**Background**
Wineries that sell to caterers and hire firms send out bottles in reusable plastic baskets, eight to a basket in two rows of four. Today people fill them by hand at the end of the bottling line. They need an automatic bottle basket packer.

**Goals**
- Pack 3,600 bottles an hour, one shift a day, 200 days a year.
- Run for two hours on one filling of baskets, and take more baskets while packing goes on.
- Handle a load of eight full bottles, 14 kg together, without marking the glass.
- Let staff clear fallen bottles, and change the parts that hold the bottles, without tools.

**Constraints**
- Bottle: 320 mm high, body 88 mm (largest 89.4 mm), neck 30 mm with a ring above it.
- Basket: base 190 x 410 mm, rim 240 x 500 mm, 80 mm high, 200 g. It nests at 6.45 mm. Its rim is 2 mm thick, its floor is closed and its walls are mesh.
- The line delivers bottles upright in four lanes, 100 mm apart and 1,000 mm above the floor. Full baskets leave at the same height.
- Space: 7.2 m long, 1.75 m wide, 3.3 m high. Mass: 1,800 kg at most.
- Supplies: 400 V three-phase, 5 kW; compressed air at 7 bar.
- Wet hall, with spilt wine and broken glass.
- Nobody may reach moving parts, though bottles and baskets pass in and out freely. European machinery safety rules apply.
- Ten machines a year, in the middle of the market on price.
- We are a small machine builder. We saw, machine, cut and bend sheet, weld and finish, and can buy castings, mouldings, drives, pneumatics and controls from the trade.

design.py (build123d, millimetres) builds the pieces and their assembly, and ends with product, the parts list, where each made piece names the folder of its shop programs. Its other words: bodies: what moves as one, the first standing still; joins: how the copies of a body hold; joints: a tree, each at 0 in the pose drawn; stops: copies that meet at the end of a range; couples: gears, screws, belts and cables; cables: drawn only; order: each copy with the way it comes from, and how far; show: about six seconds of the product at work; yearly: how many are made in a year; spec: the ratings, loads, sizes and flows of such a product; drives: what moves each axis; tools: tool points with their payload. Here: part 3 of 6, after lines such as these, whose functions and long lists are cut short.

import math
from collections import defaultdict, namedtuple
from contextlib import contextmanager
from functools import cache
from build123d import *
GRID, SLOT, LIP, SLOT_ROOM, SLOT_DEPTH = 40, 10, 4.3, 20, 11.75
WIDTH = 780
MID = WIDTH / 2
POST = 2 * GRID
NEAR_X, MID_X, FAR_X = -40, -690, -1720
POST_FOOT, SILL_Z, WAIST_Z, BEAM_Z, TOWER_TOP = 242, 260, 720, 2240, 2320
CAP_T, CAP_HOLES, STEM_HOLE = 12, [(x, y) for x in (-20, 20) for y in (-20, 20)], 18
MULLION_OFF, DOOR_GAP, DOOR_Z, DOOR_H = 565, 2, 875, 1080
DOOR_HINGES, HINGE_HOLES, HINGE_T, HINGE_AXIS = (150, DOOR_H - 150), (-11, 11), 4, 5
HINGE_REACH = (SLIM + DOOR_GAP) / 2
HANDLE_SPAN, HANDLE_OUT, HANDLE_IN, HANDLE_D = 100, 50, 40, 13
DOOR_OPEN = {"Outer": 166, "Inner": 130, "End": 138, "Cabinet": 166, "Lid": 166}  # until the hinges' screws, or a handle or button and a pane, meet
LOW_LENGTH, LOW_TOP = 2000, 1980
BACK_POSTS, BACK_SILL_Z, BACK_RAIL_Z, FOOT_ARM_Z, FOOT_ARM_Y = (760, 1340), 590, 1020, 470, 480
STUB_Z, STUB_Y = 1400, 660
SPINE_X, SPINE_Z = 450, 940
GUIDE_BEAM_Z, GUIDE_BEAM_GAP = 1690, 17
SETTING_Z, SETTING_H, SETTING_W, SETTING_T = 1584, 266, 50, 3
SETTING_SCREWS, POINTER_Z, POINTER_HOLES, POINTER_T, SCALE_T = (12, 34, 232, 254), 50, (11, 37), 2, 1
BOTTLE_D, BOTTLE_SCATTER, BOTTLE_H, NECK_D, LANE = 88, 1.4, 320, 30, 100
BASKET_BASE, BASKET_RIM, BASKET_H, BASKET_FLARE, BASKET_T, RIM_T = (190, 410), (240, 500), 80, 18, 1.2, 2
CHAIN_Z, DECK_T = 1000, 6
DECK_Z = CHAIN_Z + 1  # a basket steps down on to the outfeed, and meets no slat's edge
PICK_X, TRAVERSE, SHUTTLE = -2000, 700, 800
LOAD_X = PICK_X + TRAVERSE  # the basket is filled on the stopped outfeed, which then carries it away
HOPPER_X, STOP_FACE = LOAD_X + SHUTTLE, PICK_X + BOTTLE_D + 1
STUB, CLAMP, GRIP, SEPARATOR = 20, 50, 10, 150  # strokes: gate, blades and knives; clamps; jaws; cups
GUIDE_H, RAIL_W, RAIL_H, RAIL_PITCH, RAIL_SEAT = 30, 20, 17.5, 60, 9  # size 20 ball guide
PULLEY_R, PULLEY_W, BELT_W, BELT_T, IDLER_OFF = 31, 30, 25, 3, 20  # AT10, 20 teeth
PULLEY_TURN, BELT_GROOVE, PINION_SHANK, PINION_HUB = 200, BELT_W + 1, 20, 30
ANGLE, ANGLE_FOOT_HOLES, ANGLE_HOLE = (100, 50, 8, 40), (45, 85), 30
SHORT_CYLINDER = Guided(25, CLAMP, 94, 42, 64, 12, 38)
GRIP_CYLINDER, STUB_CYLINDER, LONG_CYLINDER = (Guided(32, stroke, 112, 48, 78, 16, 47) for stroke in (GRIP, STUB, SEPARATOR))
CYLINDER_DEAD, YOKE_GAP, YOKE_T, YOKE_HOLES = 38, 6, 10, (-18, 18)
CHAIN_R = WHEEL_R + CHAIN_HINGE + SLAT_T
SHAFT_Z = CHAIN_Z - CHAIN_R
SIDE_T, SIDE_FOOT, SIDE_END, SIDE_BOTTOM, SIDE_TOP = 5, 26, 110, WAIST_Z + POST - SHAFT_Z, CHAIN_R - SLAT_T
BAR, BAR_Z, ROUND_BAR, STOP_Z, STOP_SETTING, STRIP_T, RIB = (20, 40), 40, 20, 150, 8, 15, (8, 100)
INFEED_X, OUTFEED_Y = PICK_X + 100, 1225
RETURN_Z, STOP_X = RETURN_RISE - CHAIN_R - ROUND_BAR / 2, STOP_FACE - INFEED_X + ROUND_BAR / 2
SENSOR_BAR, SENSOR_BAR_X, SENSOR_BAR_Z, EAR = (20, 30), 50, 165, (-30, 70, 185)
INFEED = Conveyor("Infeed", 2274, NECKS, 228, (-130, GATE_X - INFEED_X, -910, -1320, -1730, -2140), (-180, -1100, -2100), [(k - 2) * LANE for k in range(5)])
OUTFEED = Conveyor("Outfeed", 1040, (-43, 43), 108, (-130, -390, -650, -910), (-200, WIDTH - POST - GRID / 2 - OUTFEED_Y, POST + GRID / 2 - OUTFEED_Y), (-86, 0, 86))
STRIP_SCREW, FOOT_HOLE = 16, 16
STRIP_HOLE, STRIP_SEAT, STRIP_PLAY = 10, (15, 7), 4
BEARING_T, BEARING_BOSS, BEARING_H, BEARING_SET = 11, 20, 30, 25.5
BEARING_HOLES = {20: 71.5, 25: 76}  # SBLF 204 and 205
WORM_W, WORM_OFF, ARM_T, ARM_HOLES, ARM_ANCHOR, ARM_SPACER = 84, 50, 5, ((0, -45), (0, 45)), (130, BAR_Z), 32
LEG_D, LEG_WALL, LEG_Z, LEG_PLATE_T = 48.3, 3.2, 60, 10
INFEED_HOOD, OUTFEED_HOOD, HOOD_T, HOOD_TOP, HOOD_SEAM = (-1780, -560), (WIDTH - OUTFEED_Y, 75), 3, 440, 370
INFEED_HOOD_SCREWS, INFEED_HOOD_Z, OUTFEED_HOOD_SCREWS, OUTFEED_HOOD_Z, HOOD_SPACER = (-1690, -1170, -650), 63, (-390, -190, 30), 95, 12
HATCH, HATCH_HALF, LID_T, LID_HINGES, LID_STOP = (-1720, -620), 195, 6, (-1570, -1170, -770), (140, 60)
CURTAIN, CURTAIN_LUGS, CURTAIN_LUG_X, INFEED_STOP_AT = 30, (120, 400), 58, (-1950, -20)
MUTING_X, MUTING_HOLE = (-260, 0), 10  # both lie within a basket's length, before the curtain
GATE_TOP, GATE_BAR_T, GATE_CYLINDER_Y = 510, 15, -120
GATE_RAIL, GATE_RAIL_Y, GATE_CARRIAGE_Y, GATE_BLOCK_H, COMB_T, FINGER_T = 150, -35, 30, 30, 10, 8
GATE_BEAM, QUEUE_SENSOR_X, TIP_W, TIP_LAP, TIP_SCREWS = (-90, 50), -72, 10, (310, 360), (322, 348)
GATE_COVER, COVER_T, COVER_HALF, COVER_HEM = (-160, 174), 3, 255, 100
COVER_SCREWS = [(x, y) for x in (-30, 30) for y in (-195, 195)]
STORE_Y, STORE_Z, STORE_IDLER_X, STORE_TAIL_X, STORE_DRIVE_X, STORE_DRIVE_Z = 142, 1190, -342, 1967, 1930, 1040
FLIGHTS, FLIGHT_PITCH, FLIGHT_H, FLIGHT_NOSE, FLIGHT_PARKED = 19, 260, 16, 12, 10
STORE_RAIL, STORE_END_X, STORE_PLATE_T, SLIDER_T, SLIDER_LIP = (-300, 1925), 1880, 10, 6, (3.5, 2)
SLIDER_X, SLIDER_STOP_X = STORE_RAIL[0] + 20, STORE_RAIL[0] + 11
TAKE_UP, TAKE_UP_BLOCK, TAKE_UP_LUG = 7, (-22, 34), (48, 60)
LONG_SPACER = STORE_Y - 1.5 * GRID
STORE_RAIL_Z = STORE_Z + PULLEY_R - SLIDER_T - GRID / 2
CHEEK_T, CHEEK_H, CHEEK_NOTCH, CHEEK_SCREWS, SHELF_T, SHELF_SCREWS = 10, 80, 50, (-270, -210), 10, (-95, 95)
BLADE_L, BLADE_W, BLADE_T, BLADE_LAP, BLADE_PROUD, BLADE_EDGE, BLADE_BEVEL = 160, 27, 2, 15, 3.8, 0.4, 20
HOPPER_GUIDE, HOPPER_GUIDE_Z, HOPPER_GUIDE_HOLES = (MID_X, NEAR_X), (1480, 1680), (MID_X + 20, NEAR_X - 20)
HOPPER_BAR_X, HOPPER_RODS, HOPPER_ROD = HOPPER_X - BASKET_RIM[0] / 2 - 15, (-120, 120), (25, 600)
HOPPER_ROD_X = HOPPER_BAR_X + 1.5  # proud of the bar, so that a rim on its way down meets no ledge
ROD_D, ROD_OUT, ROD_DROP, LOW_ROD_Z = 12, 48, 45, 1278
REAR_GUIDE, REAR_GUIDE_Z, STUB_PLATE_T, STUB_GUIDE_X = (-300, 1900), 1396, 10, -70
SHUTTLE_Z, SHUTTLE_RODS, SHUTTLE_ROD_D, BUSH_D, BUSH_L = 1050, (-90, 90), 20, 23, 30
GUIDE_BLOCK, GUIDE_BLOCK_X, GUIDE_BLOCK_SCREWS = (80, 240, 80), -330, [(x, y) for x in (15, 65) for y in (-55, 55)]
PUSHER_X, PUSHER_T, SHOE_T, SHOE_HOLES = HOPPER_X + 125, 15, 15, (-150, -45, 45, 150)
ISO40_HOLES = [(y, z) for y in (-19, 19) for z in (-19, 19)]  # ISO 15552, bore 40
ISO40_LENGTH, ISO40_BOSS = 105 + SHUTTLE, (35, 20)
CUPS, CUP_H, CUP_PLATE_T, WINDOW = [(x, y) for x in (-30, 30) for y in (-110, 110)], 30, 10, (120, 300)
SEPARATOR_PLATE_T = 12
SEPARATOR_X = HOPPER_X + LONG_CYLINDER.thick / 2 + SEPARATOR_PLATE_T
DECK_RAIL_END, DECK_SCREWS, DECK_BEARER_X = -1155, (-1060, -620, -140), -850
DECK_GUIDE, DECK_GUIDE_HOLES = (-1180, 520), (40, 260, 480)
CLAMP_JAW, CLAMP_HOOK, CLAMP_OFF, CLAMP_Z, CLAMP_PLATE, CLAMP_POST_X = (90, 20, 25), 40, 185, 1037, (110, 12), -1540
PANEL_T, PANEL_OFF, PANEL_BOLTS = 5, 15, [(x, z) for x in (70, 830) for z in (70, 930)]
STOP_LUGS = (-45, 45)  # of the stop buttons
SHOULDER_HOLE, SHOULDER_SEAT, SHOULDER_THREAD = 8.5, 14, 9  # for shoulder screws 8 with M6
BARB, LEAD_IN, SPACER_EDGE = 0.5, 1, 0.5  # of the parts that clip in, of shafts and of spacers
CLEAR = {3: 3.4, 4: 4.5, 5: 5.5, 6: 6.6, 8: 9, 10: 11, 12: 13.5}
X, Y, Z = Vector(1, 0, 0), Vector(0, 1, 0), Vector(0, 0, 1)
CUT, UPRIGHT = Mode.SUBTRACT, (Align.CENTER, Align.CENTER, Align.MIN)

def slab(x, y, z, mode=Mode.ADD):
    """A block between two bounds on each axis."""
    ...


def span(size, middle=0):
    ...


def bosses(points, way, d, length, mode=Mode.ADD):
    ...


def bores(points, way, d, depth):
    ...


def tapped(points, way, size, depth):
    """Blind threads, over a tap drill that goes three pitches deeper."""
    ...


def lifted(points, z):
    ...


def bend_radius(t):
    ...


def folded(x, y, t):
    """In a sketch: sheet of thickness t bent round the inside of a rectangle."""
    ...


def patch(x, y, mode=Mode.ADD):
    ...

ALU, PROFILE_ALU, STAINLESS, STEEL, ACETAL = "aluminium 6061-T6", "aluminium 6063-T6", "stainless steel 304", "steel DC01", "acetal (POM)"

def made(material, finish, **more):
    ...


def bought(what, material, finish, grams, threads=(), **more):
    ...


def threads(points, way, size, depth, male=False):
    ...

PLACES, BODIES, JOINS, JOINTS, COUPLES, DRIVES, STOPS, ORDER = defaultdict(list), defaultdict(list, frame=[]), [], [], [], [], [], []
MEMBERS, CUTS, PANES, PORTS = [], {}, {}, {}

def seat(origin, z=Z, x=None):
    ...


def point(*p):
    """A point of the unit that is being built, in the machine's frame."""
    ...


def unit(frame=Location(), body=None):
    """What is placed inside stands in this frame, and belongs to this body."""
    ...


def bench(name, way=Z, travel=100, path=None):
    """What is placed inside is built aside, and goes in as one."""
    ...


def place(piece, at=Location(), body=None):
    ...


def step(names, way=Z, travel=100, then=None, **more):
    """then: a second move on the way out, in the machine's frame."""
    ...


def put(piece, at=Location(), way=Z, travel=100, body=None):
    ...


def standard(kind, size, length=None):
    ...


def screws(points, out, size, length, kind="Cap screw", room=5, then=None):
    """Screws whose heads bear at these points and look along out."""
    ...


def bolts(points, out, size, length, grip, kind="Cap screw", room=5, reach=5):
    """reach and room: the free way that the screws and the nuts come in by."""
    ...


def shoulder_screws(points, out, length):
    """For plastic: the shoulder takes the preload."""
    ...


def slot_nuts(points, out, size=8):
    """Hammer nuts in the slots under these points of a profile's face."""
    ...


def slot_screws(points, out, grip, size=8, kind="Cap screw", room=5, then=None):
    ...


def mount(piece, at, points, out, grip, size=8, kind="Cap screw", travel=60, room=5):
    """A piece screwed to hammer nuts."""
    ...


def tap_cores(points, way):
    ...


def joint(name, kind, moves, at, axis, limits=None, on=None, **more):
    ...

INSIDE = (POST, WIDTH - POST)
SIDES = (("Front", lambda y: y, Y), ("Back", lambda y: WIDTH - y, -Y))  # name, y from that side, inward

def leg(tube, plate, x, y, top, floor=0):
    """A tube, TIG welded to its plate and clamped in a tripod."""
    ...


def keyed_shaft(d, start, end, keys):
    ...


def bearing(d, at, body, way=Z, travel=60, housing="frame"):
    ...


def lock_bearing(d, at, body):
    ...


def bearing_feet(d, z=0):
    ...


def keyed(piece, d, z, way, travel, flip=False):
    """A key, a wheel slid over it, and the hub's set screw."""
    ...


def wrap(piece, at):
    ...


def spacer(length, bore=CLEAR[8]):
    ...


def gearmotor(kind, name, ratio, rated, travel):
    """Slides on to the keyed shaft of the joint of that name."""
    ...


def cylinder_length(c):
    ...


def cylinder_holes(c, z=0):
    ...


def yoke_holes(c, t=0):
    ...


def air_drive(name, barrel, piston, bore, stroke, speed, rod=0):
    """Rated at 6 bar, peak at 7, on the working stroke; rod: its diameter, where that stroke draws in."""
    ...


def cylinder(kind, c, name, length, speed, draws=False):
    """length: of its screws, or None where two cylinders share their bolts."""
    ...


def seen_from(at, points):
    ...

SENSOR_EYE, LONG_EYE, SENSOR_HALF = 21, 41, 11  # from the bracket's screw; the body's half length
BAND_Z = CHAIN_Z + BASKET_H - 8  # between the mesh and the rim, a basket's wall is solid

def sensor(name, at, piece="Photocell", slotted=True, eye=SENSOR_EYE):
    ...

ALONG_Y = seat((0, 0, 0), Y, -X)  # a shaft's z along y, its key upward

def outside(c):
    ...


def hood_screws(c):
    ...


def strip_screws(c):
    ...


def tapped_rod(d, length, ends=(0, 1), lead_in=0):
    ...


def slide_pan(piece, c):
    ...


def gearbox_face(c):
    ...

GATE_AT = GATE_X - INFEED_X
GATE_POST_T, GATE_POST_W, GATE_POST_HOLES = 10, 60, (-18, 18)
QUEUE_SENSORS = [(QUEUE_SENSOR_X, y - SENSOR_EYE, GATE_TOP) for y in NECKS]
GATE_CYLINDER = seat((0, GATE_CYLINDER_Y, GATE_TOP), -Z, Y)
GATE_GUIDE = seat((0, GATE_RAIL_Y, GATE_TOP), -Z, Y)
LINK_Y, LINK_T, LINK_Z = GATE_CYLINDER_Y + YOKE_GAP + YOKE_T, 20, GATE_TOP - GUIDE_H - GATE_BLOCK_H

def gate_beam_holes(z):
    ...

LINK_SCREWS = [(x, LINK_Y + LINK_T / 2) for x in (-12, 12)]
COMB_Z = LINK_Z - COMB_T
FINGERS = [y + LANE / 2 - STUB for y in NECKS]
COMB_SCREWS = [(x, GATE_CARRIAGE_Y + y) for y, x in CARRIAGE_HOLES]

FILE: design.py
@made(STAINLESS, "stainless steel")
def make_gate_comb():
    with BuildPart() as comb:
        with BuildSketch(Plane.XY.offset(COMB_Z)):
            with Locations((0, sum(FINGERS) / len(FINGERS))):
                RectangleRounded(64, 3 * LANE + 30, 6)
        extrude(amount=COMB_T)
        bores(lifted(LINK_SCREWS, COMB_Z), Z, CLEAR[6], COMB_T)
        bores(lifted(COMB_SCREWS, COMB_Z), Z, CLEAR[5], COMB_T)
    return comb.part


@made(STAINLESS, "stainless steel")
def make_gate_finger():
    """Hangs from the comb down to the bottles' necks, and carries the tip on its face y = 0."""
    with BuildPart() as finger:
        with BuildSketch(Plane.XZ):
            patch(span(50), (TIP_LAP[0], COMB_Z))
            fillet(vertices().group_by(Axis.Y)[0], 5)
        extrude(amount=FINGER_T)
        bores([(0, 0, z) for z in TIP_SCREWS], -Y, 6, FINGER_T)
    return finger.part


@made(STAINLESS, "stainless steel")
def make_gate_tip():
    """Waits over a rib, and enters the wedge behind the fifth bottle's body. It clears a row of the largest bottles;
    behind smaller ones it lands on the sixth bottle's front, and slides the free queue back by up to 10."""
    tip, half = SIDE_TOP + RIB[1] + 5, TIP_W / 2
    flank = [(half, tip), (half, tip + 50), (22, tip + 105), (22, TIP_LAP[1])]
    with BuildPart() as blade:
        with BuildSketch(Plane.XZ):
            Polygon(*flank, *((-x, z) for x, z in flank[::-1]), align=None)
            fillet(vertices().group_by(Axis.Y)[1], 20)
            fillet(vertices().group_by(Axis.Y)[0], 3)
        extrude(amount=-FINGER_T)
        bores([(0, 0, z) for z in TIP_SCREWS], Y, CLEAR[6], FINGER_T)
    return blade.part


COVER_Z = GATE_TOP + GATE_BAR_T + PANEL_OFF


@made(STAINLESS, "stainless steel")
def make_gate_cover():
    """Closes the way from the hood to the guard. It laps the hood and the conveyor's sides, so that the slots there keep a hand from the gate."""
    (start, end), top, relief = GATE_COVER, COVER_Z + COVER_T, bend_radius(COVER_T) + COVER_T + 1
    with BuildPart() as cover:
        with BuildSketch(Plane.YZ.offset(start + relief)):
            folded(span(2 * COVER_HALF), (0, top), COVER_T)
            patch(span(2 * COVER_HALF), (COVER_HEM, top), Mode.INTERSECT)
        extrude(amount=end - start - relief)
        with BuildSketch(Plane.XZ):
            folded((start, end + 100), (0, top), COVER_T)
            patch((start, end), (HOOD_TOP + 3, top), Mode.INTERSECT)
        extrude(amount=COVER_HALF - relief, both=True)
        bores(lifted(COVER_SCREWS, COVER_Z), Z, CLEAR[8], COVER_T)
    return cover.part


def tunnel(ends, half, foot, holes):
    """Sheet bent over a conveyor, from its screws' height."""
    width = span(2 * (half + HOOD_T))
    with BuildSketch(Plane.YZ.offset(ends[0])) as section:
        folded(width, (-100, HOOD_TOP), HOOD_T)
        patch(width, (foot - 11, HOOD_TOP), Mode.INTERSECT)
    extrude(section.sketch, amount=ends[1] - ends[0])
    bores([(x, width[0], foot) for x in holes], Y, CLEAR[6], width[1] - width[0])


LID_X, LID_HINGE_Y, LID_HANDLE_Y = sum(HATCH) / 2, HATCH_HALF - DOOR_GAP / 2, 30 - HATCH_HALF
LID_SWITCH, LID_ACTUATOR = ((HATCH[1] - 100, y - HATCH_HALF) for y in (-12, 12))


def lid_hinge_holes(side):
    return [(x + h, LID_HINGE_Y + side * HINGE_REACH) for x in LID_HINGES for h in HINGE_HOLES]


@made(STAINLESS, "stainless steel")
def make_infeed_hood():
    """With the gate cover it is 1500 long, which keeps an arm from the head; fallen bottles are cleared through its hatch."""
    with BuildPart() as hood:
        tunnel(INFEED_HOOD, outside(INFEED), INFEED_HOOD_Z, INFEED_HOOD_SCREWS)
        slab(HATCH, span(2 * HATCH_HALF), (HOOD_TOP - HOOD_T, HOOD_TOP), CUT)
        bores(lifted(lid_hinge_holes(1), HOOD_TOP), -Z, CLEAR[4], HOOD_T)
        bores([(*LID_SWITCH, HOOD_TOP)], -Z, CLEAR[5], HOOD_T)
    return hood.part


@made("PC", "clear")
def make_infeed_lid():
    with BuildPart() as lid:
        slab((HATCH[0] + DOOR_GAP, HATCH[1] - DOOR_GAP), span(2 * (HATCH_HALF - DOOR_GAP)), (HOOD_TOP - LID_T, HOOD_TOP))
        bores(lifted([*lid_hinge_holes(-1), LID_ACTUATOR], HOOD_TOP), -Z, CLEAR[4], LID_T)
        bores([(x, LID_HANDLE_Y, HOOD_TOP) for x in span(HANDLE_SPAN, LID_X)], -Z, CLEAR[5], LID_T)
    return lid.part


@made(STAINLESS, "stainless steel")
def make_lid_stop():
    """Under the lid's handle; it comes down on the hood."""
    with BuildPart() as plate:
        with BuildSketch():
            with Locations((0, 12 - LID_STOP[1] / 2)):
                RectangleRounded(*LID_STOP, 5)
        extrude(amount=HOOD_T)
        bores([(x, 0, 0) for x in span(HANDLE_SPAN)], Z, CLEAR[5], HOOD_T)
    return plate.part


OUTFEED_HOOD_HALF = outside(OUTFEED) + HOOD_SPACER
MUTING_SCREWS = [Vector(x, -OUTFEED_HOOD_HALF, BAND_Z - SHAFT_Z - SENSOR_EYE) for x in MUTING_X]


def outfeed_tunnel():
    with BuildPart() as hood:
        tunnel(OUTFEED_HOOD, OUTFEED_HOOD_HALF, OUTFEED_HOOD_Z, OUTFEED_HOOD_SCREWS)
        for side in (-1, 1):
            bores([(CURTAIN_LUG_X, side * OUTFEED_HOOD_HALF, z) for z in CURTAIN_LUGS], Y * side, CLEAR[5], HOOD_T)
        bores(MUTING_SCREWS, -Y, CLEAR[5], HOOD_T)
        bores([p + Z * SENSOR_EYE for p in MUTING_SCREWS], -Y, MUTING_HOLE, HOOD_T)
    return hood.part


@made(STAINLESS, "stainless steel")
def make_outfeed_hood():
    """Runs from the guard's pane to the light curtain at the conveyor's end."""
    with BuildPart() as hood:
        add(outfeed_tunnel())
        slab(OUTFEED_HOOD, (0, WIDTH), (0, HOOD_SEAM), CUT)
    return hood.part


@made(STAINLESS, "stainless steel")
def make_outfeed_hood_side():
    """Butt-welded under the hood's short leg: the brake can't close so deep a channel."""
    with BuildPart() as side:
        add(outfeed_tunnel())
        slab(OUTFEED_HOOD, (0, WIDTH), (0, HOOD_SEAM), Mode.INTERSECT)
    return side.part


@made(STAINLESS, "stainless steel")
def make_hood_spacer():
    return spacer(HOOD_SPACER, CLEAR[6])


CURTAIN_Z = (CHAIN_R + 1, HOOD_TOP)


def curtain_post(side):
    """On the hood's outer face y = 0, beyond its end."""
    start = OUTFEED_HOOD[1] + 2
    with BuildPart() as post:
        slab((start, start + CURTAIN), (0, side * CURTAIN), CURTAIN_Z)
        slab(span(14, start + CURTAIN / 2), (0, side), (CURTAIN_Z[0] + 5, CURTAIN_Z[1] - 5), CUT)  # window
        for z in CURTAIN_LUGS:
            slab((CURTAIN_LUG_X - 10, start), (0, side * 3), span(24, z))
        bores([(CURTAIN_LUG_X, 0, z) for z in CURTAIN_LUGS], Y * side, CLEAR[5], 3)
    return post.part


@bought("sender of a safety light curtain 24 V, type 4, resolution 14, field 350, with brackets", PROFILE_ALU, "#e0b81e paint", 450)
def make_curtain_sender():
    return curtain_post(1)


@bought("receiver of a safety light curtain 24 V, type 4, resolution 14, field 350, 10 ms, with two muting inputs and brackets", PROFILE_ALU, "#e0b81e paint", 450)
def make_curtain_receiver():
    return curtain_post(-1)


def build_gate():
    """A ball guide takes the queue's thrust off the cylinder."""
    c = STUB_CYLINDER
    for side in (-1, 1):
        put("Gate post", (0, side * (outside(INFEED) + GATE_POST_T / 2), 0), Y * side, 40)
        screws([(0, side * (outside(INFEED) + GATE_POST_T), z) for z in (RETURN_Z, BAR_Z)], Y * side, 8, 30)
    with bench("gate", Z, 300):
        put("Gate beam")
        for k, p in enumerate(QUEUE_SENSORS):
            sensor(f"queue {k}", seat(p, -Z, Y), slotted=False)
        with unit(GATE_CYLINDER):
            cylinder("Stub", c, "gate", 60, 300, draws=True)
        with unit(body="gate"):
            put("Gate link", way=Y)
            screws(seen_from(GATE_CYLINDER, yoke_holes(c, LINK_T)), Y, 6, 30)
        with unit(GATE_GUIDE):
            put("Gate rail", travel=40)
            screws([(x, y, RAIL_SEAT) for x, y, _ in rail_holes(GATE_RAIL)], Z, 5, 20, room=15)
            put("Carriage", (GATE_CARRIAGE_Y - GATE_RAIL_Y, 0, 0), X, GATE_RAIL, "gate")
        with unit(body="gate"):
            put("Gate block", way=-Z)
            with bench("gate comb", -Z):
                comb = put("Gate comb")
                JOINS.extend([finger, comb, "weld"] for finger in step([place("Gate finger", (0, y - FINGER_T / 2, 0)) for y in FINGERS], -Z))
                step([place("Gate tip", (0, y - FINGER_T / 2, 0)) for y in FINGERS], Y, 30)
                screws([(0, y + FINGER_T / 2, z) for y in FINGERS for z in TIP_SCREWS], Y, 6, 2 * FINGER_T, "Button screw")
            screws(lifted(LINK_SCREWS, COMB_Z), -Z, 6, 20)
            screws(lifted(COMB_SCREWS, COMB_Z), -Z, 5, 45)
    screws(gate_beam_holes(GATE_TOP + GATE_BAR_T), Z, 5, 25)


def build_conveyor(c, bolted, path):
    """bolted: the feet that stand on the frame; the others stand on legs."""
    name, tail, out = c.name.lower(), c.name.lower() + " tail", outside(c)
    feet = {x: [(x, y, SIDE_BOTTOM) for y in span(2 * (out + FOOT_HOLE))] for x in c.feet}
    shafts, wheels = ((0, name, "drive"), (-c.length, tail, "tail")), {}
    bar_ends = [(x, z) for x in c.stations for z in (BAR_Z, RETURN_Z) if c is OUTFEED or x != GATE_AT] + [(STOP_X, STOP_Z), (SENSOR_BAR_X, SENSOR_BAR_Z)] * (c is INFEED)
    for x in bolted:
        slot_nuts(feet[x], Z)
    with bench(name, path=path):
        put(f"{c.name} right side")
        step([place(f"{c.name} cross bar", (x, 0, BAR_Z)) for x in c.stations], Y, 40)
        step([place(f"{c.name} round bar", seat((x, -c.half, z), Y)) for x, z in [(x, RETURN_Z) for x in c.stations] + [(STOP_X, STOP_Z)] * (c is INFEED)], Y, 40)
        if c is INFEED:
            with bench("sensor bar", Y, 40):
                put("Sensor bar", (SENSOR_BAR_X, 0, SENSOR_BAR_Z))
                for k, y in enumerate(c.lanes):
                    sensor(f"lane {k}", seat((SENSOR_BAR_X - SENSOR_BAR[0] / 2, y, SENSOR_BAR_Z), -X, Z), slotted=False)
        screws([(x, -out, z) for x, z in bar_ends], -Y, 8, 20)
        for x, body, kind in shafts:
            with unit(Pos(x, 0, 0) * ALONG_Y, body), bench(f"{name} {kind} shaft", Z, 60):
                put(f"{c.name} {kind} shaft")
                wheels[body] = [keyed("Sprocket", 25, y, Z, 700) for y in c.lanes]
            joint(body, "hinge", body, (x, 0, 0), Y)
        put(f"{c.name} left side", way=Y, travel=160)
        screws([(x, out, z) for x, z in bar_ends if (x, z) != (-ARM_ANCHOR[0], BAR_Z)], Y, 8, 20)
        for x, body, _ in shafts:
            for side in (-1, 1):
                at = seat((x, side * out, 0), Y * side, X * side)
                bearing(25, at, body, travel=140)
                with unit(at):
                    bolts(bearing_feet(25, BEARING_T), Z, 8, 25, BEARING_T + SIDE_T)
                lock_bearing(25, at, body)
        step([place(f"{c.name} strip", (0, y, SIDE_TOP)) for y in c.strips], Z, 200)
        shoulder_screws([(x, y, SIDE_TOP - STRIP_SEAT[1]) for x in c.stations for y in strip_screws(c)], Z, STRIP_T - STRIP_SEAT[1])
        chains = [wrap(f"{c.name} chain", (0, y, 0)) for y in c.lanes]
    COUPLES.extend({"follows": tail, "drive": name, "between": pair, "belt": chain} for chain, *pair in zip(chains, wheels[tail], wheels[name]))
    for x in c.feet:
        if x in bolted:
            slot_screws(feet[x], Z, SIDE_T)
        else:
            leg("Conveyor leg", f"{c.name} leg plate", x, 0, SIDE_BOTTOM, -SHAFT_Z)
            bolts([Vector(p) + Z * SIDE_T for p in feet[x]], Z, 8, 25, SIDE_T + LEG_PLATE_T)
    with unit(Pos(0, gearbox_face(c), 0) * ALONG_Y):
        put("Key 25", (0, 0, WORM_W / 2), Y, 30, name)
        put("Short spacer", (*ARM_ANCHOR, -ARM_T - ARM_SPACER), Z, 30)
        gearmotor("Conveyor", name, 40, 70, 250)
        screws([(*ARM_ANCHOR, 0)], Z, 8, 60)


INFEED_AT, OUTFEED_AT = Pos(INFEED_X, MID, SHAFT_Z), Pos(LOAD_X, OUTFEED_Y, SHAFT_Z) * Rot(0, 0, 90)


def build_outfeed():
    with unit(OUTFEED_AT):
        build_conveyor(OUTFEED, OUTFEED.feet[1:], [Z * 2, X * 800])
        slide_pan("Outfeed drip pan", OUTFEED)
    sensor("outfeed full", seat((FAR_X + GRID, WIDTH - 60, DECK_Z + 200), X, -Z))


def guard_outfeed():
    face = OUTFEED_HOOD_HALF + HOOD_T
    with unit(OUTFEED_AT):
        with bench("outfeed hood", path=[X * 15, Z * 400]):
            JOINS.append([put("Outfeed hood"), put("Outfeed hood side", way=-Z), "weld"])
            for piece, side in (("Curtain sender", 1), ("Curtain receiver", -1)):
                put(piece, (0, side * face, 0), Y * side)
                bolts([(CURTAIN_LUG_X, side * OUTFEED_HOOD_HALF, z) for z in CURTAIN_LUGS], Y * -side, 5, 12, HOOD_T + 3, "Button screw")
                PORTS[piece] = [(point(OUTFEED_HOOD[1] + 2 + CURTAIN / 2, side * (face + CURTAIN / 2), HOOD_TOP), Z)]
            step([place("Muting photocell", seat(p - Y * HOOD_T, -Y, Z)) for p in MUTING_SCREWS], -Y, 30)
            bolts(MUTING_SCREWS, Y, 5, 12, HOOD_T + 3, "Button screw")
            PORTS["muting"] = [(point(p + Vector(0, -HOOD_T - 12, SENSOR_EYE + SENSOR_HALF)), Z) for p in MUTING_SCREWS]
        for side in (-1, 1):
            step([place("Hood spacer", seat((x, side * outside(OUTFEED), z), Y * side)) for x, z in hood_screws(OUTFEED)], Z, 60)
            screws([(x, side * face, z) for x, z in hood_screws(OUTFEED)], Y * side, 6, 20, "Button screw")

def build_infeed_lid():
    """Lies flush in the hood's hatch, on friction hinges that hold it at any angle."""
    name, under = "infeed lid", HOOD_TOP - LID_T
    handle = [(x, LID_HANDLE_Y) for x in span(HANDLE_SPAN, LID_X)]
    put("Door switch", Pos(*LID_SWITCH, HOOD_TOP - HOOD_T) * Rot(0, 0, 180), -Z)
    screws([(*LID_SWITCH, HOOD_TOP - HOOD_T - 15)], -Z, 5, 25, room=90)
    put(standard("Nut", 5), (*LID_SWITCH, HOOD_TOP), Z, 10)
    PORTS[name] = [(point(LID_SWITCH[0] + 10 * way.X, LID_SWITCH[1] - 6, HOOD_TOP - 30), way) for way in (X, -X)]
    with unit(body=name), bench(name):
        put("Infeed lid")
        put("Lid stop", (LID_X, LID_HANDLE_Y, HOOD_TOP))
        put("Door handle", seat((LID_X, LID_HANDLE_Y, HOOD_TOP + HOOD_T), X, -Y))
        screws(lifted(handle, under), -Z, 5, 20, "Button screw")
        put("Switch actuator", seat((*LID_ACTUATOR, under), X, -Y), -Z)
        bolts([(*LID_ACTUATOR, under - 6)], -Z, 4, 16, 6 + LID_T)
    for x in LID_HINGES:
        with unit(seat((x, LID_HINGE_Y, HOOD_TOP), X, -Y)):
            pair = step([place("Friction leaf"), place("Friction wing", body=name)], -Y, 30)
    for side, t, length, body in ((1, HOOD_T, 12, None), (-1, LID_T, 16, name)):
        with unit(body=body):
            bolts(lifted(lid_hinge_holes(side), HOOD_TOP + HINGE_T), Z, 4, length, HINGE_T + t, "Button screw")
    joint(name, "hinge", name, (LID_X, LID_HINGE_Y, HOOD_TOP + HINGE_AXIS), -X, (0, DOOR_OPEN["Lid"]), holds_by=pair)


def build_infeed():
    with unit(INFEED_AT):
        build_conveyor(INFEED, INFEED.feet[:1], [Z * 2, X * -500])
        slide_pan("Drip pan", INFEED)
        with unit(Pos(GATE_AT, 0, 0)):
            build_gate()
        with bench("infeed hood", Z, 400):
            put("Infeed hood")
            build_infeed_lid()
        for side in (-1, 1):
            screws([(x, side * (outside(INFEED) + HOOD_T), z) for x, z in hood_screws(INFEED)], Y * side, 6, 8, "Button screw")
        with unit(seat((INFEED_STOP_AT[0], -outside(INFEED), INFEED_STOP_AT[1]), -Y, Z)):
            put("Stop button")
            screws([(0, y, 3) for y in STOP_LUGS], Z, 5, 8)
            PORTS["infeed stop"] = [(point(18, 0, 20), Z)]
        with unit(Pos(GATE_AT, 0, 0)):
            step([place("Panel spacer", p) for p in lifted(COVER_SCREWS, COVER_Z - PANEL_OFF)], Z, 30)
            put("Gate cover", travel=450)
            screws(lifted(COVER_SCREWS, COVER_Z + COVER_T), Z, 8, 30)


# ---------------------------------------------------------------- table, separator, shuttle and clamps
DECK_END = LOAD_X + outside(OUTFEED) + 1
JAW_TOP = CLAMP_Z + (SHORT_CYLINDER.thick + CLAMP_JAW[2]) / 2
BASKET_AT_JAW = [math.ceil(v + 2 * BASKET_FLARE * (JAW_TOP - CHAIN_Z) / BASKET_H) / 2 for v in BASKET_BASE]  # its half sizes at the jaws' top
CLAMP_X = LOAD_X - BASKET_AT_JAW[0] - CLAMP - CLAMP_JAW[1] - YOKE_T - YOKE_GAP
CLAMP_SEATS = {f"{side.lower()} clamp": Pos(CLAMP_X, y(MID - CLAMP_OFF), CLAMP_Z) for side, y, _ in SIDES}
DECK_HOLES = [(x, y) for x in DECK_SCREWS for y in span(WIDTH - 2 * POST - GRID, MID)]
LOAD_HOLES = [(x, y) for x in span(GRID, CLAMP_POST_X) for y in span(WIDTH - 2 * POST - GRID, MID)]
GUIDE_Y = span(BASKET_BASE[1] + 35, MID)
STACK_SENSOR = (HOPPER_X - 126, MID - BASKET_RIM[1] / 2 + 8)  # looks up at a rim
BASKET_SENSOR = (CLAMP_POST_X + CLAMP_PLATE[0] / 2, MID, BAND_Z - LONG_EYE)  # looks at the basket's wall above its mesh


@made(STAINLESS, "stainless steel")
def make_deck():
    with BuildPart() as deck:
        with BuildSketch(Plane.XY.offset(DECK_Z)):
            patch((DECK_END, -POST - 10), (POST + 1, WIDTH - POST - 1))
            with Locations((HOPPER_X, MID)):
                RectangleRounded(*WINDOW, 15, mode=CUT)
        extrude(amount=-DECK_T)
        bores(lifted(DECK_HOLES + [(GUIDE_BLOCK_X + x, MID + y) for x, y in GUIDE_BLOCK_SCREWS], DECK_Z), -Z, CLEAR[8], DECK_T)
        bores([(DECK_GUIDE[0] + x, y, DECK_Z) for x in DECK_GUIDE_HOLES for y in GUIDE_Y], -Z, 6, DECK_T)
        bores([(*STACK_SENSOR, DECK_Z)], -Z, 5, DECK_T)
    return deck.part


@made(STAINLESS, "stainless steel")
def make_load_plate():
    width, t = CLAMP_PLATE
    with BuildPart() as plate:
        slab(span(width, CLAMP_POST_X), INSIDE, (CLAMP_Z - t, CLAMP_Z))
        bores(lifted(LOAD_HOLES, CLAMP_Z), -Z, CLEAR[8], t)
        bores([p for at in CLAMP_SEATS.values() for p in seen_from(at, cylinder_holes(SHORT_CYLINDER))], -Z, 6, t)
        tapped([BASKET_SENSOR], -X, 5, 12)
    return plate.part


@made("HDPE", "#e8e6dc plastic")
def make_deck_guide():
    length = DECK_GUIDE[1]
    with BuildPart() as guide:
        with BuildSketch():
            Polygon((0, -10), (length - 30, -10), (length, -3), (length, 3), (length - 30, 10), (0, 10), align=None)
        extrude(amount=20)
        bores([(x, 0, 0) for x in DECK_GUIDE_HOLES], Z, SHOULDER_HOLE, 20)
        bores([(x, 0, 20) for x in DECK_GUIDE_HOLES], -Z, SHOULDER_SEAT, 8)
    return guide.part


@made(ACETAL, "#e8e6dc plastic")
def make_clamp_jaw():
    """From its yoke's middle. The face holds the basket against the shuttle's shoe, and the hook centres it by its end wall."""
    width, t, height = CLAMP_JAW
    inner = BASKET_AT_JAW[1] - CLAMP_OFF + 0.5
    outer = inner + t
    with BuildPart() as jaw:
        with BuildSketch():
            Polygon((0, outer - width), (t, outer - width), (t, inner), (t + CLAMP_HOOK / 2, inner), (t + CLAMP_HOOK, inner + t / 2), (t + CLAMP_HOOK, outer), (0, outer), align=None)
            with Locations((t + 3, inner - 3)):
                Circle(8, mode=CUT)  # for the basket's corner
        extrude(amount=height / 2, both=True)
        bores([(t, y, 0) for y in YOKE_HOLES], -X, SHOULDER_HOLE, t)
        bores([(t, y, 0) for y in YOKE_HOLES], -X, SHOULDER_SEAT, 8)
    return jaw.part


CUP_PLATE_Z = DECK_Z - 3 - CUP_H - CUP_PLATE_T  # raised, the cups are pressed 3 against the lowest basket
SEPARATOR_SEAT = seat((SEPARATOR_X - SEPARATOR_PLATE_T, MID, CUP_PLATE_Z - YOKE_T - YOKE_GAP), -X, Z)
HANGER_HOLES = [(SEPARATOR_X, MID + y, WAIST_Z + z) for y in (-72, 72) for z in (20, 60)]


@made(STAINLESS, "stainless steel")
def make_separator_plate():
    with BuildPart() as plate:
        with BuildSketch(Plane.YZ.offset(SEPARATOR_X)):
            Polygon(*((MID + side * y, z) for side in (-1, 1) for y, z in ((88, WAIST_Z), (88, WAIST_Z + POST), (45, CUP_PLATE_Z - 10))[::side]), align=None)
        extrude(amount=SEPARATOR_PLATE_T, dir=-X)
        bores(HANGER_HOLES, -X, CLEAR[8], SEPARATOR_PLATE_T)
        bores(seen_from(SEPARATOR_SEAT, cylinder_holes(LONG_CYLINDER)), X, 6, SEPARATOR_PLATE_T)
    return plate.part


@made(ALU, "aluminium")
def make_cup_plate():
    with BuildPart() as plate:
        with BuildSketch():
            RectangleRounded(WINDOW[0] - 20, WINDOW[1] - 20, 12)
        extrude(amount=CUP_PLATE_T)
        bores([(0, y, 0) for y in YOKE_HOLES], Z, CLEAR[6], CUP_PLATE_T)
        bores(lifted(CUPS, 0), Z, 8, CUP_PLATE_T)
    return plate.part


@bought("bellows suction cup 32 with an M8 stem", "rubber NBR", "black rubber", 18, threads([(0, 0, 0)], -Z, 8, 10, True))
def make_suction_cup():
    with BuildPart() as cup:
        with BuildSketch(Plane.XZ):
            Polygon((2, -10), (4, -10), (4, 0), (8, 0), (8, 10), (15, 16), (9, 22), (16, CUP_H), (14, CUP_H), (6, 22), (2, 20), align=None)
        revolve(axis=Axis.Z)
    return cup.part


@made(ALU, "aluminium")
def make_guide_block():
    length, width, height = GUIDE_BLOCK
    z = SHUTTLE_Z - DECK_Z
    with BuildPart() as block:
        slab((0, length), span(width), (0, height))
        bores([(0, y, z) for y in SHUTTLE_RODS], X, BUSH_D, length)
        bores([(0, 0, z)], X, ISO40_BOSS[0], length)  # takes the cylinder's centring boss
        bores([(0, y, z + h) for y, h in ISO40_HOLES], X, CLEAR[6], length)
        tapped(lifted(GUIDE_BLOCK_SCREWS, 0), Z, 8, 17)
    return block.part


@bought("polymer plain bush 20 x 23 x 30", ACETAL, "#d9c98a plastic", 5)
def make_bush():
    """Drawn as it is sold: pressed in, its bore closes to 20.08."""
    with BuildPart() as bush:
        with BuildSketch():
            Circle(BUSH_D / 2 + 0.045)
            Circle(SHUTTLE_ROD_D / 2 + 0.085, mode=CUT)
        extrude(amount=BUSH_L)
    return bush.part


SHUTTLE_CYLINDER = f"air cylinder ISO 15552, bore 40, stroke {SHUTTLE}, cushioned, long tapped rod, rear foot, two reed switches"
ISO40_X = GUIDE_BLOCK_X + GUIDE_BLOCK[0]
ISO40_FOOT = [(ISO40_LENGTH + 22, y, SPINE_Z + POST - SHUTTLE_Z) for y in (-20, 20)]
ISO40_PORTS = [(x, -39, 0) for x in (18, ISO40_LENGTH - 18)]


@bought(SHUTTLE_CYLINDER, PROFILE_ALU, "aluminium", 3300, threads([(0, y, z) for y, z in ISO40_HOLES], X, 6, 16))
def make_shuttle_barrel():
    foot = ISO40_FOOT[0][2]
    with BuildPart() as barrel:
        with BuildSketch(Plane.YZ):
            RectangleRounded(54, 54, 6)
        extrude(amount=ISO40_LENGTH)
        slab((ISO40_LENGTH, ISO40_LENGTH + 5), span(54), (foot, 0))
        slab((ISO40_LENGTH, ISO40_LENGTH + 36), span(60), (foot, foot + 5))
        bosses(ISO40_PORTS, Y, 14, 12)
        bosses([(0, 0, 0)], -X, ISO40_BOSS[0] - 0.1, ISO40_BOSS[1])  # centring boss, d11
        bores([(-ISO40_BOSS[1], 0, 0)], X, 16.1, 40 + ISO40_BOSS[1])
        bores([(40, 0, 0)], X, 40, SHUTTLE + 25)
        bores([(0, y, z) for y, z in ISO40_HOLES], X, 6, 16)
        bores(ISO40_FOOT, Z, CLEAR[8], 5)
    return barrel.part


ROD_NOSE = PUSHER_X + PUSHER_T - ISO40_X


@bought(SHUTTLE_CYLINDER, "stainless steel 304", "stainless steel", 1650, threads([(ROD_NOSE, 0, 0)], X, 8, 22))
def make_shuttle_piston():
    with BuildPart() as piston:
        bosses([(ROD_NOSE, 0, 0)], X, 16, SHUTTLE + 40 - ROD_NOSE)
        bosses([(SHUTTLE + 40, 0, 0)], X, 39.9, 25)
        bores([(ROD_NOSE, 0, 0)], X, 8, 22)
    return piston.part


@made(STAINLESS, "stainless steel")
def make_shuttle_rod():
    return tapped_rod(SHUTTLE_ROD_D, SHUTTLE + 150, (0,), LEAD_IN)


SHOE_Z = -18


@made(ALU, "aluminium")
def make_pusher_plate():
    with BuildPart() as plate:
        with BuildSketch(Plane.YZ):
            with Locations((0, -8)):
                RectangleRounded(340, 64, 6)
        extrude(amount=PUSHER_T)
        rods = [(0, y, 0) for y in (0, *SHUTTLE_RODS)]
        bores(rods, X, CLEAR[8], PUSHER_T)
        bores(rods, X, 15, 8.5)
        bores([(0, y, SHOE_Z) for y in SHOE_HOLES], X, 6, PUSHER_T)
    return plate.part


@made(ACETAL, "#e8e6dc plastic")
def make_pusher_shoe():
    """Toward the stroke's end it skids on the deck, and so props the rods."""
    with BuildPart() as shoe:
        with BuildSketch(Plane.YZ):
            with Locations((0, -19.5)):
                RectangleRounded(360, 56, 6)
        extrude(amount=-SHOE_T)
        holes = [(-SHOE_T, y, SHOE_Z) for y in SHOE_HOLES]
        bores(holes, X, SHOULDER_HOLE, SHOE_T)
        bores(holes, X, SHOULDER_SEAT, 7)
    return shoe.part


def build_table():
    mount("Separator plate", Location(), HANGER_HOLES, -X, SEPARATOR_PLATE_T)
    with unit(SEPARATOR_SEAT):
        cylinder("Long", LONG_CYLINDER, "separator", 55, 400)
    with unit(Pos(HOPPER_X, MID, CUP_PLATE_Z), "separator"):
        put("Cup plate")
        screws([(0, y, CUP_PLATE_T) for y in YOKE_HOLES], Z, 6, 20)
        step([place("Suction cup", p) for p in lifted(CUPS, CUP_PLATE_T)], Z, 30)
    tap_cores(lifted(LOAD_HOLES, CLAMP_Z - CLAMP_PLATE[1]), -Z)
    put("Load plate")
    screws(lifted(LOAD_HOLES, CLAMP_Z), Z, 8, 30)
    mount("Deck", Location(), lifted(DECK_HOLES, DECK_Z - DECK_T), Z, DECK_T, travel=250)
    for y in GUIDE_Y:
        put("Deck guide", (DECK_GUIDE[0], y, DECK_Z))
        shoulder_screws([(DECK_GUIDE[0] + x, y, DECK_Z + 12) for x in DECK_GUIDE_HOLES], Z, 12)
    sensor("basket present", seat(BASKET_SENSOR, X, Z), "Basket photocell", slotted=False, eye=LONG_EYE)
    sensor("stack", seat((*STACK_SENSOR, DECK_Z), Z, X), slotted=False)
    for (name, at), turn in zip(CLAMP_SEATS.items(), (180, 0)):
        with unit(at):
            cylinder("Short", SHORT_CYLINDER, name, 55, 200)
            with unit(body=name):
                put("Clamp jaw", Pos(YOKE_GAP + YOKE_T, 0, SHORT_CYLINDER.thick / 2) * Rot(turn, 0, 0), X)
                shoulder_screws(yoke_holes(SHORT_CYLINDER, 12), X, 12)
    with unit(Pos(GUIDE_BLOCK_X, MID, DECK_Z)):
        with bench("guide block"):
            block = put("Guide block")
            for x, way in ((0, X), (GUIDE_BLOCK[0], -X)):
                JOINS.extend([bush, block, "press"] for bush in step([place("Bush", seat((x, y, SHUTTLE_Z - DECK_Z), way)) for y in SHUTTLE_RODS], -way, 40))
        screws(lifted(GUIDE_BLOCK_SCREWS, -DECK_T), -Z, 8, 20, room=70)
    with unit(Pos(ISO40_X, MID, SHUTTLE_Z)):
        slot_nuts(ISO40_FOOT, Z)
        barrel, piston = step([place("Shuttle barrel"), place("Shuttle piston", body="shuttle")], X, 300)
        screws([(-GUIDE_BLOCK[0], y, z) for y, z in ISO40_HOLES], -X, 6, 90)
        slot_screws(ISO40_FOOT, Z, 5)
        joint("shuttle", "slide", "shuttle", (0, 0, 0), -X, (0, SHUTTLE))
        air_drive("shuttle", barrel, piston, 40, SHUTTLE, 600)
        PORTS["shuttle"] = [(point(p), -Y) for p in ISO40_PORTS]
    with unit(Pos(PUSHER_X, MID, SHUTTLE_Z), "shuttle"):
        step([place("Shuttle rod", seat((PUSHER_T, y, 0), X)) for y in SHUTTLE_RODS], X, 400)
        put("Pusher plate", way=-X)
        screws([(8.5, y, 0) for y in (0, *SHUTTLE_RODS)], -X, 8, 25, room=15)
        put("Pusher shoe", way=-X)
        shoulder_screws([(-8, y, SHOE_Z) for y in SHOE_HOLES], -X, 8)


# ---------------------------------------------------------------- basket store
# Ten stacks of 100 baskets, nested at 6.45, are 719 high and weigh 20 kg each: one lies in the hopper, and nine hang by their rims on two belts, each between two flights.
# Drive shaft and gearmotor lie under the baskets. On the slider strips the nine stacks ask 9 x 196 N x 0.3 x 32 mm = 17 Nm.
STORE_FACE = STORE_Y - GRID / 2  # the rails' outer face
STORE_GEARBOX_Y = MID + GRID / 2 + ANGLE_FOOT_HOLES[0] + ARM_T
STORE_PLATE_HOLES = [(LOW_LENGTH + GRID / 2, STORE_Z + z) for z in (-30, 30)]


@made(STAINLESS, "stainless steel")
def make_rail_spacer():
    return spacer(STORE_FACE - POST)


@made(STAINLESS, "stainless steel")
def make_long_spacer():
    return spacer(LONG_SPACER)


@made(STAINLESS, "stainless steel")
def make_store_bearing_plate():
    """Carries the drive's bearing, and in a slot the tail idler."""
    start, end, top, bottom = STORE_END_X - 25, LOW_LENGTH + GRID, STORE_Z + 50, STORE_DRIVE_Z - 40
    with BuildPart() as plate:
        with BuildSketch(Plane.XZ):
            Polygon((start, bottom), (LOW_LENGTH - 10, bottom), (LOW_LENGTH - 10, STORE_Z - 110), (end, STORE_Z - 60), (end, top), (start, top), align=None)
            fillet(vertices(), 8)
            with Locations((STORE_TAIL_X, STORE_Z)):
                SlotCenterToCenter(2 * TAKE_UP, STORE_PLATE_T, mode=CUT)
        extrude(amount=-STORE_PLATE_T)
        bores([(x, 0, z) for x, z in STORE_PLATE_HOLES] + [(x, 0, STORE_DRIVE_Z) for x in span(BEARING_HOLES[20], STORE_DRIVE_X)], Y, CLEAR[8], STORE_PLATE_T)
        bores([(STORE_END_X, 0, STORE_RAIL_Z)], Y, 8, STORE_PLATE_T)
    return plate.part


@made(STAINLESS, "stainless steel")
def make_take_up_block():
    """About the tail idler's screw; a second screw draws it back, and so tensions the belt."""
    with BuildPart() as block:
        slab(TAKE_UP_BLOCK, span(ARM_SPACER), span(GRID))
        bores([(0, -ARM_SPACER / 2, 0)], Y, CLEAR[8], ARM_SPACER)
        tapped([(TAKE_UP_BLOCK[1], 0, 0)], -X, 8, 21)
    return block.part


@made(STAINLESS, "stainless steel")
def make_take_up_lug():
    with BuildPart() as lug:
        slab(TAKE_UP_LUG, span(ARM_SPACER), span(30))
        bores([(TAKE_UP_LUG[0], 0, 0)], X, CLEAR[8], TAKE_UP_LUG[1] - TAKE_UP_LUG[0])
    return lug.part


@bought(f"slider strip of UHMW polyethylene for a belt of {BELT_W}, with side lips, to clip in a 10 mm slot, {STORE_RAIL[1] - SLIDER_X} long", "HDPE", "#e8e6dc plastic", 560)
def make_slider_strip():
    """On the rail's top, z = 0; the belt draws it against a screwed washer at the hopper's end."""
    lip, rise = SLIDER_LIP
    half = BELT_GROOVE / 2
    flank = [(half, SLIDER_T), (half, SLIDER_T + rise), (half + lip, SLIDER_T + rise), (half + lip, 0), (SLOT / 2, 0), (SLOT / 2, -LIP), (SLOT / 2 + BARB, -LIP), (SLOT / 2 - 0.5, -LIP - 2.5), (SLOT / 2 - 1, -LIP - 2.5), (SLOT / 2 - 1, 0)]
    with BuildPart() as strip:
        with BuildSketch(Plane.YZ.offset(SLIDER_X)):
            Polygon(*flank, *((-y, z) for y, z in flank[::-1]), align=None)
        extrude(amount=STORE_RAIL[1] - SLIDER_X)
    return strip.part


@made(STAINLESS, "stainless steel")
def make_store_shaft():
    return keyed_shaft(20, POST + STORE_PLATE_T + 2, WIDTH - POST - STORE_PLATE_T - 2, (STORE_Y, STORE_GEARBOX_Y + WORM_W / 2, WIDTH - STORE_Y))


STORE_WHEELS = [Vector(STORE_IDLER_X, STORE_Z), Vector(STORE_TAIL_X, STORE_Z), Vector(STORE_DRIVE_X, STORE_DRIVE_Z)]


def along_store_belt(s):
    """At s from the top of the hopper's idler: the point on the line of the wheels' centres, and the outward angle."""
    for a, b, c in zip(STORE_WHEELS, STORE_WHEELS[1:] + STORE_WHEELS[:1], STORE_WHEELS[2:] + STORE_WHEELS[:2]):
        run = b - a
        out, arc = math.degrees(math.atan2(run.Y, run.X)) + 90, run.get_angle(c - b) * PULLEY_TURN / 360
        if s <= run.length + arc:
            return a + run.normalized() * min(s, run.length), out - max(s - run.length, 0) * 360 / PULLEY_TURN
        s -= run.length + arc


@bought(f"timing belt AT10 x 25, {FLIGHTS * FLIGHT_PITCH} long, nylon-faced teeth, {FLIGHTS} welded flights, closed in place with a pin joint", "TPU", "#d8d8d0 plastic", 830)
def make_store_belt():
    """As it turns down round the hopper's idler, a flight's nose pushes its stack home, to 1 from the rods; the belt then backs off 20.
    The next stack waits 30 behind, held by the worm. Without its teeth."""
    back = PULLEY_R + BELT_T
    nose = back + FLIGHT_H - FLIGHT_NOSE / 2
    with BuildPart() as loop:
        with BuildSketch(Plane.XZ):
            centres = Polygon(*STORE_WHEELS[::-1], align=None, mode=Mode.PRIVATE)
            offset(centres, back, mode=Mode.ADD)
            for k in range(FLIGHTS):
                at, angle = along_store_belt((k * FLIGHT_PITCH - FLIGHT_PARKED) % (FLIGHTS * FLIGHT_PITCH))
                with Locations(Location(at, angle)):
                    patch((PULLEY_R, nose), span(FLIGHT_NOSE - 4))
                    with Locations((nose, 0)):
                        Circle(FLIGHT_NOSE / 2)
            add(offset(centres, PULLEY_R, mode=Mode.PRIVATE), mode=CUT)
        extrude(amount=BELT_W / 2, both=True)
    return loop.part


LEDGE_Z = STORE_RAIL_Z + GRID / 2
HOPPER_BAR_SCREWS = span(20, STORE_RAIL_Z)

# The escapement: on each side a blade carries the lowest rim, and above it a knife enters under the second.
# Both are one piece, on cylinders back to back on one shelf, so the knife's height is measured from the rim on the blade: its edge is 4.2 over the blade, in the middle of the gap of 4.45.
# Knives in, blades out, the cups draw one basket down, blades in, knives out. One pair always bears the stack, with air or without.
BLADE_Z = STORE_Z + PULLEY_R + BELT_T - 1
CHEEK_TOP = BLADE_Z - BLADE_PROUD
BLADE_Y = MID - BASKET_RIM[1] / 2 + BLADE_LAP - STUB - BLADE_W - YOKE_T - YOKE_GAP
CHEEK_GAP, CHEEK_POST_X = BLADE_L + 4, MID_X + 20


def shelf_screws(z):
    return [(STORE_FACE - CHEEK_T / 2 - BLADE_Y, y, z) for y in SHELF_SCREWS]


@made(STAINLESS, "stainless steel")
def make_hopper_cheek():
    """Bridges from the store's rail to the tower's mid post."""
    with BuildPart() as cheek:
        slab((MID_X, CHEEK_SCREWS[1] + 25), span(CHEEK_T), (CHEEK_TOP - CHEEK_H, CHEEK_TOP))
        slab(span(CHEEK_GAP, HOPPER_X), span(CHEEK_T), (CHEEK_TOP - CHEEK_NOTCH, CHEEK_TOP), CUT)
        bores([(x, -CHEEK_T / 2, STORE_RAIL_Z) for x in (*CHEEK_SCREWS, CHEEK_POST_X)] + [(STORE_IDLER_X, -CHEEK_T / 2, STORE_Z)], Y, CLEAR[8], CHEEK_T)
        bores([(HOPPER_BAR_X, -CHEEK_T / 2, z) for z in HOPPER_BAR_SCREWS], Y, CLEAR[6], CHEEK_T)
        tapped([(HOPPER_X + x, 0, CHEEK_TOP) for x in SHELF_SCREWS], -Z, 5, 12)
    return cheek.part


@made(STAINLESS, "stainless steel")
def make_hopper_shelf():
    """In the frame of the knife's cylinder; its two arms reach to the cheek."""
    back, front = -cylinder_length(STUB_CYLINDER) - 4, STORE_FACE + 4 - BLADE_Y
    with BuildPart() as shelf:
        slab((back, front), span(CHEEK_GAP + 56), (-SHELF_T, 0))
        slab((YOKE_GAP + 6, front), span(CHEEK_GAP), (-SHELF_T, 0), CUT)
        bores(cylinder_holes(STUB_CYLINDER), -Z, CLEAR[6], SHELF_T)
        bores(shelf_screws(0), -Z, CLEAR[5], SHELF_T)
    return shelf.part


BLADE_TIP = YOKE_GAP + YOKE_T + BLADE_W


def blade_blank():
    face = YOKE_GAP + YOKE_T
    with BuildPart() as blank:
        with BuildSketch(Plane.XZ):
            folded((face, 100), (-BLADE_PROUD, 100), BLADE_T)
            patch((face, BLADE_TIP), (-BLADE_PROUD, STUB_CYLINDER.thick - 10), Mode.INTERSECT)
        extrude(amount=BLADE_L / 2, both=True)
        bores(yoke_holes(STUB_CYLINDER), X, CLEAR[6], BLADE_T)
    return blank.part


@made(STAINLESS, "stainless steel")
def make_hopper_blade():
    """As a knife its bevel rides over the lowest rim, and lays it flat if it is warped; upside down, as a blade, it carries that rim."""
    edge, run = BLADE_T - BLADE_EDGE - BLADE_PROUD, BLADE_T / math.tan(math.radians(BLADE_BEVEL))
    with BuildPart() as blade:
        add(blade_blank())
        with BuildSketch(Plane.XZ):
            Polygon((BLADE_TIP, edge), (BLADE_TIP - run, edge - BLADE_T), (BLADE_TIP, edge - BLADE_T), align=None)
        extrude(amount=BLADE_L, both=True, mode=CUT)
    return blade.part


@made(STAINLESS, "stainless steel")
def make_hopper_bar():
    with BuildPart() as bar:
        slab(span(HOPPER_ROD[0], HOPPER_BAR_X), (STORE_FACE, WIDTH - STORE_FACE), span(GRID, STORE_RAIL_Z))
        for _, y, inward in SIDES:
            tapped([(HOPPER_BAR_X, y(STORE_FACE), z) for z in HOPPER_BAR_SCREWS], inward, 6, 18)
        bores([(HOPPER_ROD_X, MID + y, LEDGE_Z) for y in HOPPER_RODS], -Z, CLEAR[8], GRID)
    return bar.part


@made(STAINLESS, "stainless steel")
def make_hopper_rod():
    return tapped_rod(*HOPPER_ROD, ends=(0,))


@made(ALU, "aluminium")
def make_rod_holder():
    """On the face z = 0; the rod runs along x."""
    with BuildPart() as holder:
        with BuildSketch(Plane.YZ):
            Polygon((14, 0), (14, 10), (-14, 10), (10 - ROD_DROP, ROD_OUT + 10), (-14 - ROD_DROP, ROD_OUT + 10), (-14 - ROD_DROP, ROD_OUT - 12), (-26, 0), align=None)
            fillet(vertices().sort_by_distance((-14, 10, 0))[0], 6)
        extrude(amount=10, both=True)
        bores([(-10, -ROD_DROP, ROD_OUT)], X, ROD_D + 0.1, 20)
        bores([(0, 0, 0)], Z, CLEAR[8], 10)
        bores([(0, -ROD_DROP, ROD_OUT)], -Y, 5, 14)
    return holder.part


LOW_ROD, HIGH_ROD = (-50, LOW_LENGTH + 35), (340, 1900)


def guide_rod(ends):
    with BuildPart() as rod:
        Cylinder(ROD_D / 2, ends[1] - ends[0], align=UPRIGHT)
    return rod.part


@made(STAINLESS, "stainless steel")
def make_low_guide_rod():
    return guide_rod(LOW_ROD)


@made(STAINLESS, "stainless steel")
def make_high_guide_rod():
    return guide_rod(HIGH_ROD)


def held_rod(piece, ends, holders, z):
    feet = [(x, POST, z + ROD_DROP) for x in holders]
    slot_nuts(feet, Y)
    with bench(piece.lower(), Y, 80):
        put(piece, seat((ends[0], POST + ROD_OUT, z), X))
        for p in feet:
            put("Rod holder", seat(p, Y, -X), X, ends[1] - p[0] + 30)
        screws([(x, POST + ROD_OUT, z - ROD_D / 2 - 8) for x in holders], -Z, 5, 8, "Set screw")
    slot_screws(feet, Y, 10)


def setting_plate(hand):
    """On a post's front, with its corner at the origin; hand: the way toward the post."""
    with BuildPart() as plate:
        with BuildSketch():
            folded((0, hand * 200), (-SETTING_T, 200), SETTING_T)
            patch((0, hand * SETTING_W), (-SETTING_T, POST + 4), Mode.INTERSECT)
        extrude(amount=SETTING_H)
        bores([(hand * (GUIDE_BEAM_GAP + GRID / 2), 0, z) for z in SETTING_SCREWS], -Y, CLEAR[6], SETTING_T)
        bores([(hand * x, 0, POINTER_Z) for x in POINTER_HOLES], -Y, 3, SETTING_T)
        bores([(0, 1.5 * GRID, GUIDE_BEAM_Z - SETTING_Z + z) for z in (20, 60)], X * hand, CLEAR[8], SETTING_T)
    return plate.part


@made(STAINLESS, "stainless steel")
def make_near_setting_plate():
    return setting_plate(1)


@made(STAINLESS, "stainless steel")
def make_far_setting_plate():
    return setting_plate(-1)


@made(STAINLESS, "stainless steel")
def make_pointer():
    with BuildPart() as pointer:
        with BuildSketch():
            Polygon((4, -7), (54, -7), (66, 0), (54, 7), (4, 7), align=None)
        extrude(amount=POINTER_T)
        bores([(x, 0, 0) for x in POINTER_HOLES], Z, CLEAR[3], POINTER_T)
    return pointer.part


SCALE, SCALE_TICKS = (26, 80), [(-11, 5 * k, 8 + 6 * (k % 2 == 0)) for k in range(-7, 8)]


@made(STAINLESS, "stainless steel")
def make_setting_scale():
    with BuildPart() as scale_plate:
        slab(span(SCALE[0]), span(SCALE[1]), (0, SCALE_T))
        with BuildSketch(Plane.XY.offset(SCALE_T)):
            for x, y, length in SCALE_TICKS:
                patch((x, x + length), span(0.2, y))
        extrude(amount=-0.3, mode=CUT)
    return scale_plate.part


@made(STAINLESS, "stainless steel")
def make_stub_plate():
    with BuildPart() as plate:
        with BuildSketch():
            with Locations((-28, -8)):
                RectangleRounded(140, 100, 4)
        extrude(amount=STUB_PLATE_T)
        bores(lifted(CAP_HOLES, 0), Z, CLEAR[8], STUB_PLATE_T)
        bores([(STUB_GUIDE_X, REAR_GUIDE_Z - STUB_Z - GRID, 0)], Z, 6, STUB_PLATE_T)
    return plate.part


REAR_GUIDE_Y, REAR_GUIDE_T = STUB_Y - STUB_PLATE_T, 5
REAR_GUIDE_HOLES = [-GRID / 2] + [x + STUB_GUIDE_X for x in BACK_POSTS]


@made(STAINLESS, "stainless steel")
def make_rear_guide():
    with BuildPart() as guide:
        slab(REAR_GUIDE, (REAR_GUIDE_Y - REAR_GUIDE_T, REAR_GUIDE_Y), span(25, REAR_GUIDE_Z))
        bores([(x, REAR_GUIDE_Y, REAR_GUIDE_Z) for x in REAR_GUIDE_HOLES], -Y, CLEAR[6], REAR_GUIDE_T)
    return guide.part


@made(STAINLESS, "stainless steel")
def make_hopper_guide():
    """Two on each side keep the hopper's stack upright, 5 from its rims."""
    with BuildPart() as guide:
        slab(HOPPER_GUIDE, span(REAR_GUIDE_T), span(25))
        bores([(x, -REAR_GUIDE_T / 2, 0) for x in HOPPER_GUIDE_HOLES], Y, CLEAR[6], REAR_GUIDE_T)
    return guide.part


@made(STAINLESS, "stainless steel")
def make_guide_spacer():
    return spacer(WIDTH - POST - REAR_GUIDE_Y, CLEAR[6])


def build_escapement(side, at):
    c = STUB_CYLINDER
    with unit(at):
        with bench(f"{side} escapement", Z, 80):
            put("Hopper shelf")
            for name, frame in ((f"{side} knife", Location()), (f"{side} blade", Pos(0, 0, -SHELF_T) * Rot(180, 0, 0))):
                with unit(frame):
                    cylinder("Stub", c, name, None, 100, draws=True)
                    with unit(body=name):
                        put("Hopper blade", way=X)
                        screws(yoke_holes(c, BLADE_T), X, 6, 12)
            bolts(cylinder_holes(c, c.thick), Z, 6, 120, 2 * c.thick + SHELF_T)
        screws(shelf_screws(0), Z, 5, 20)
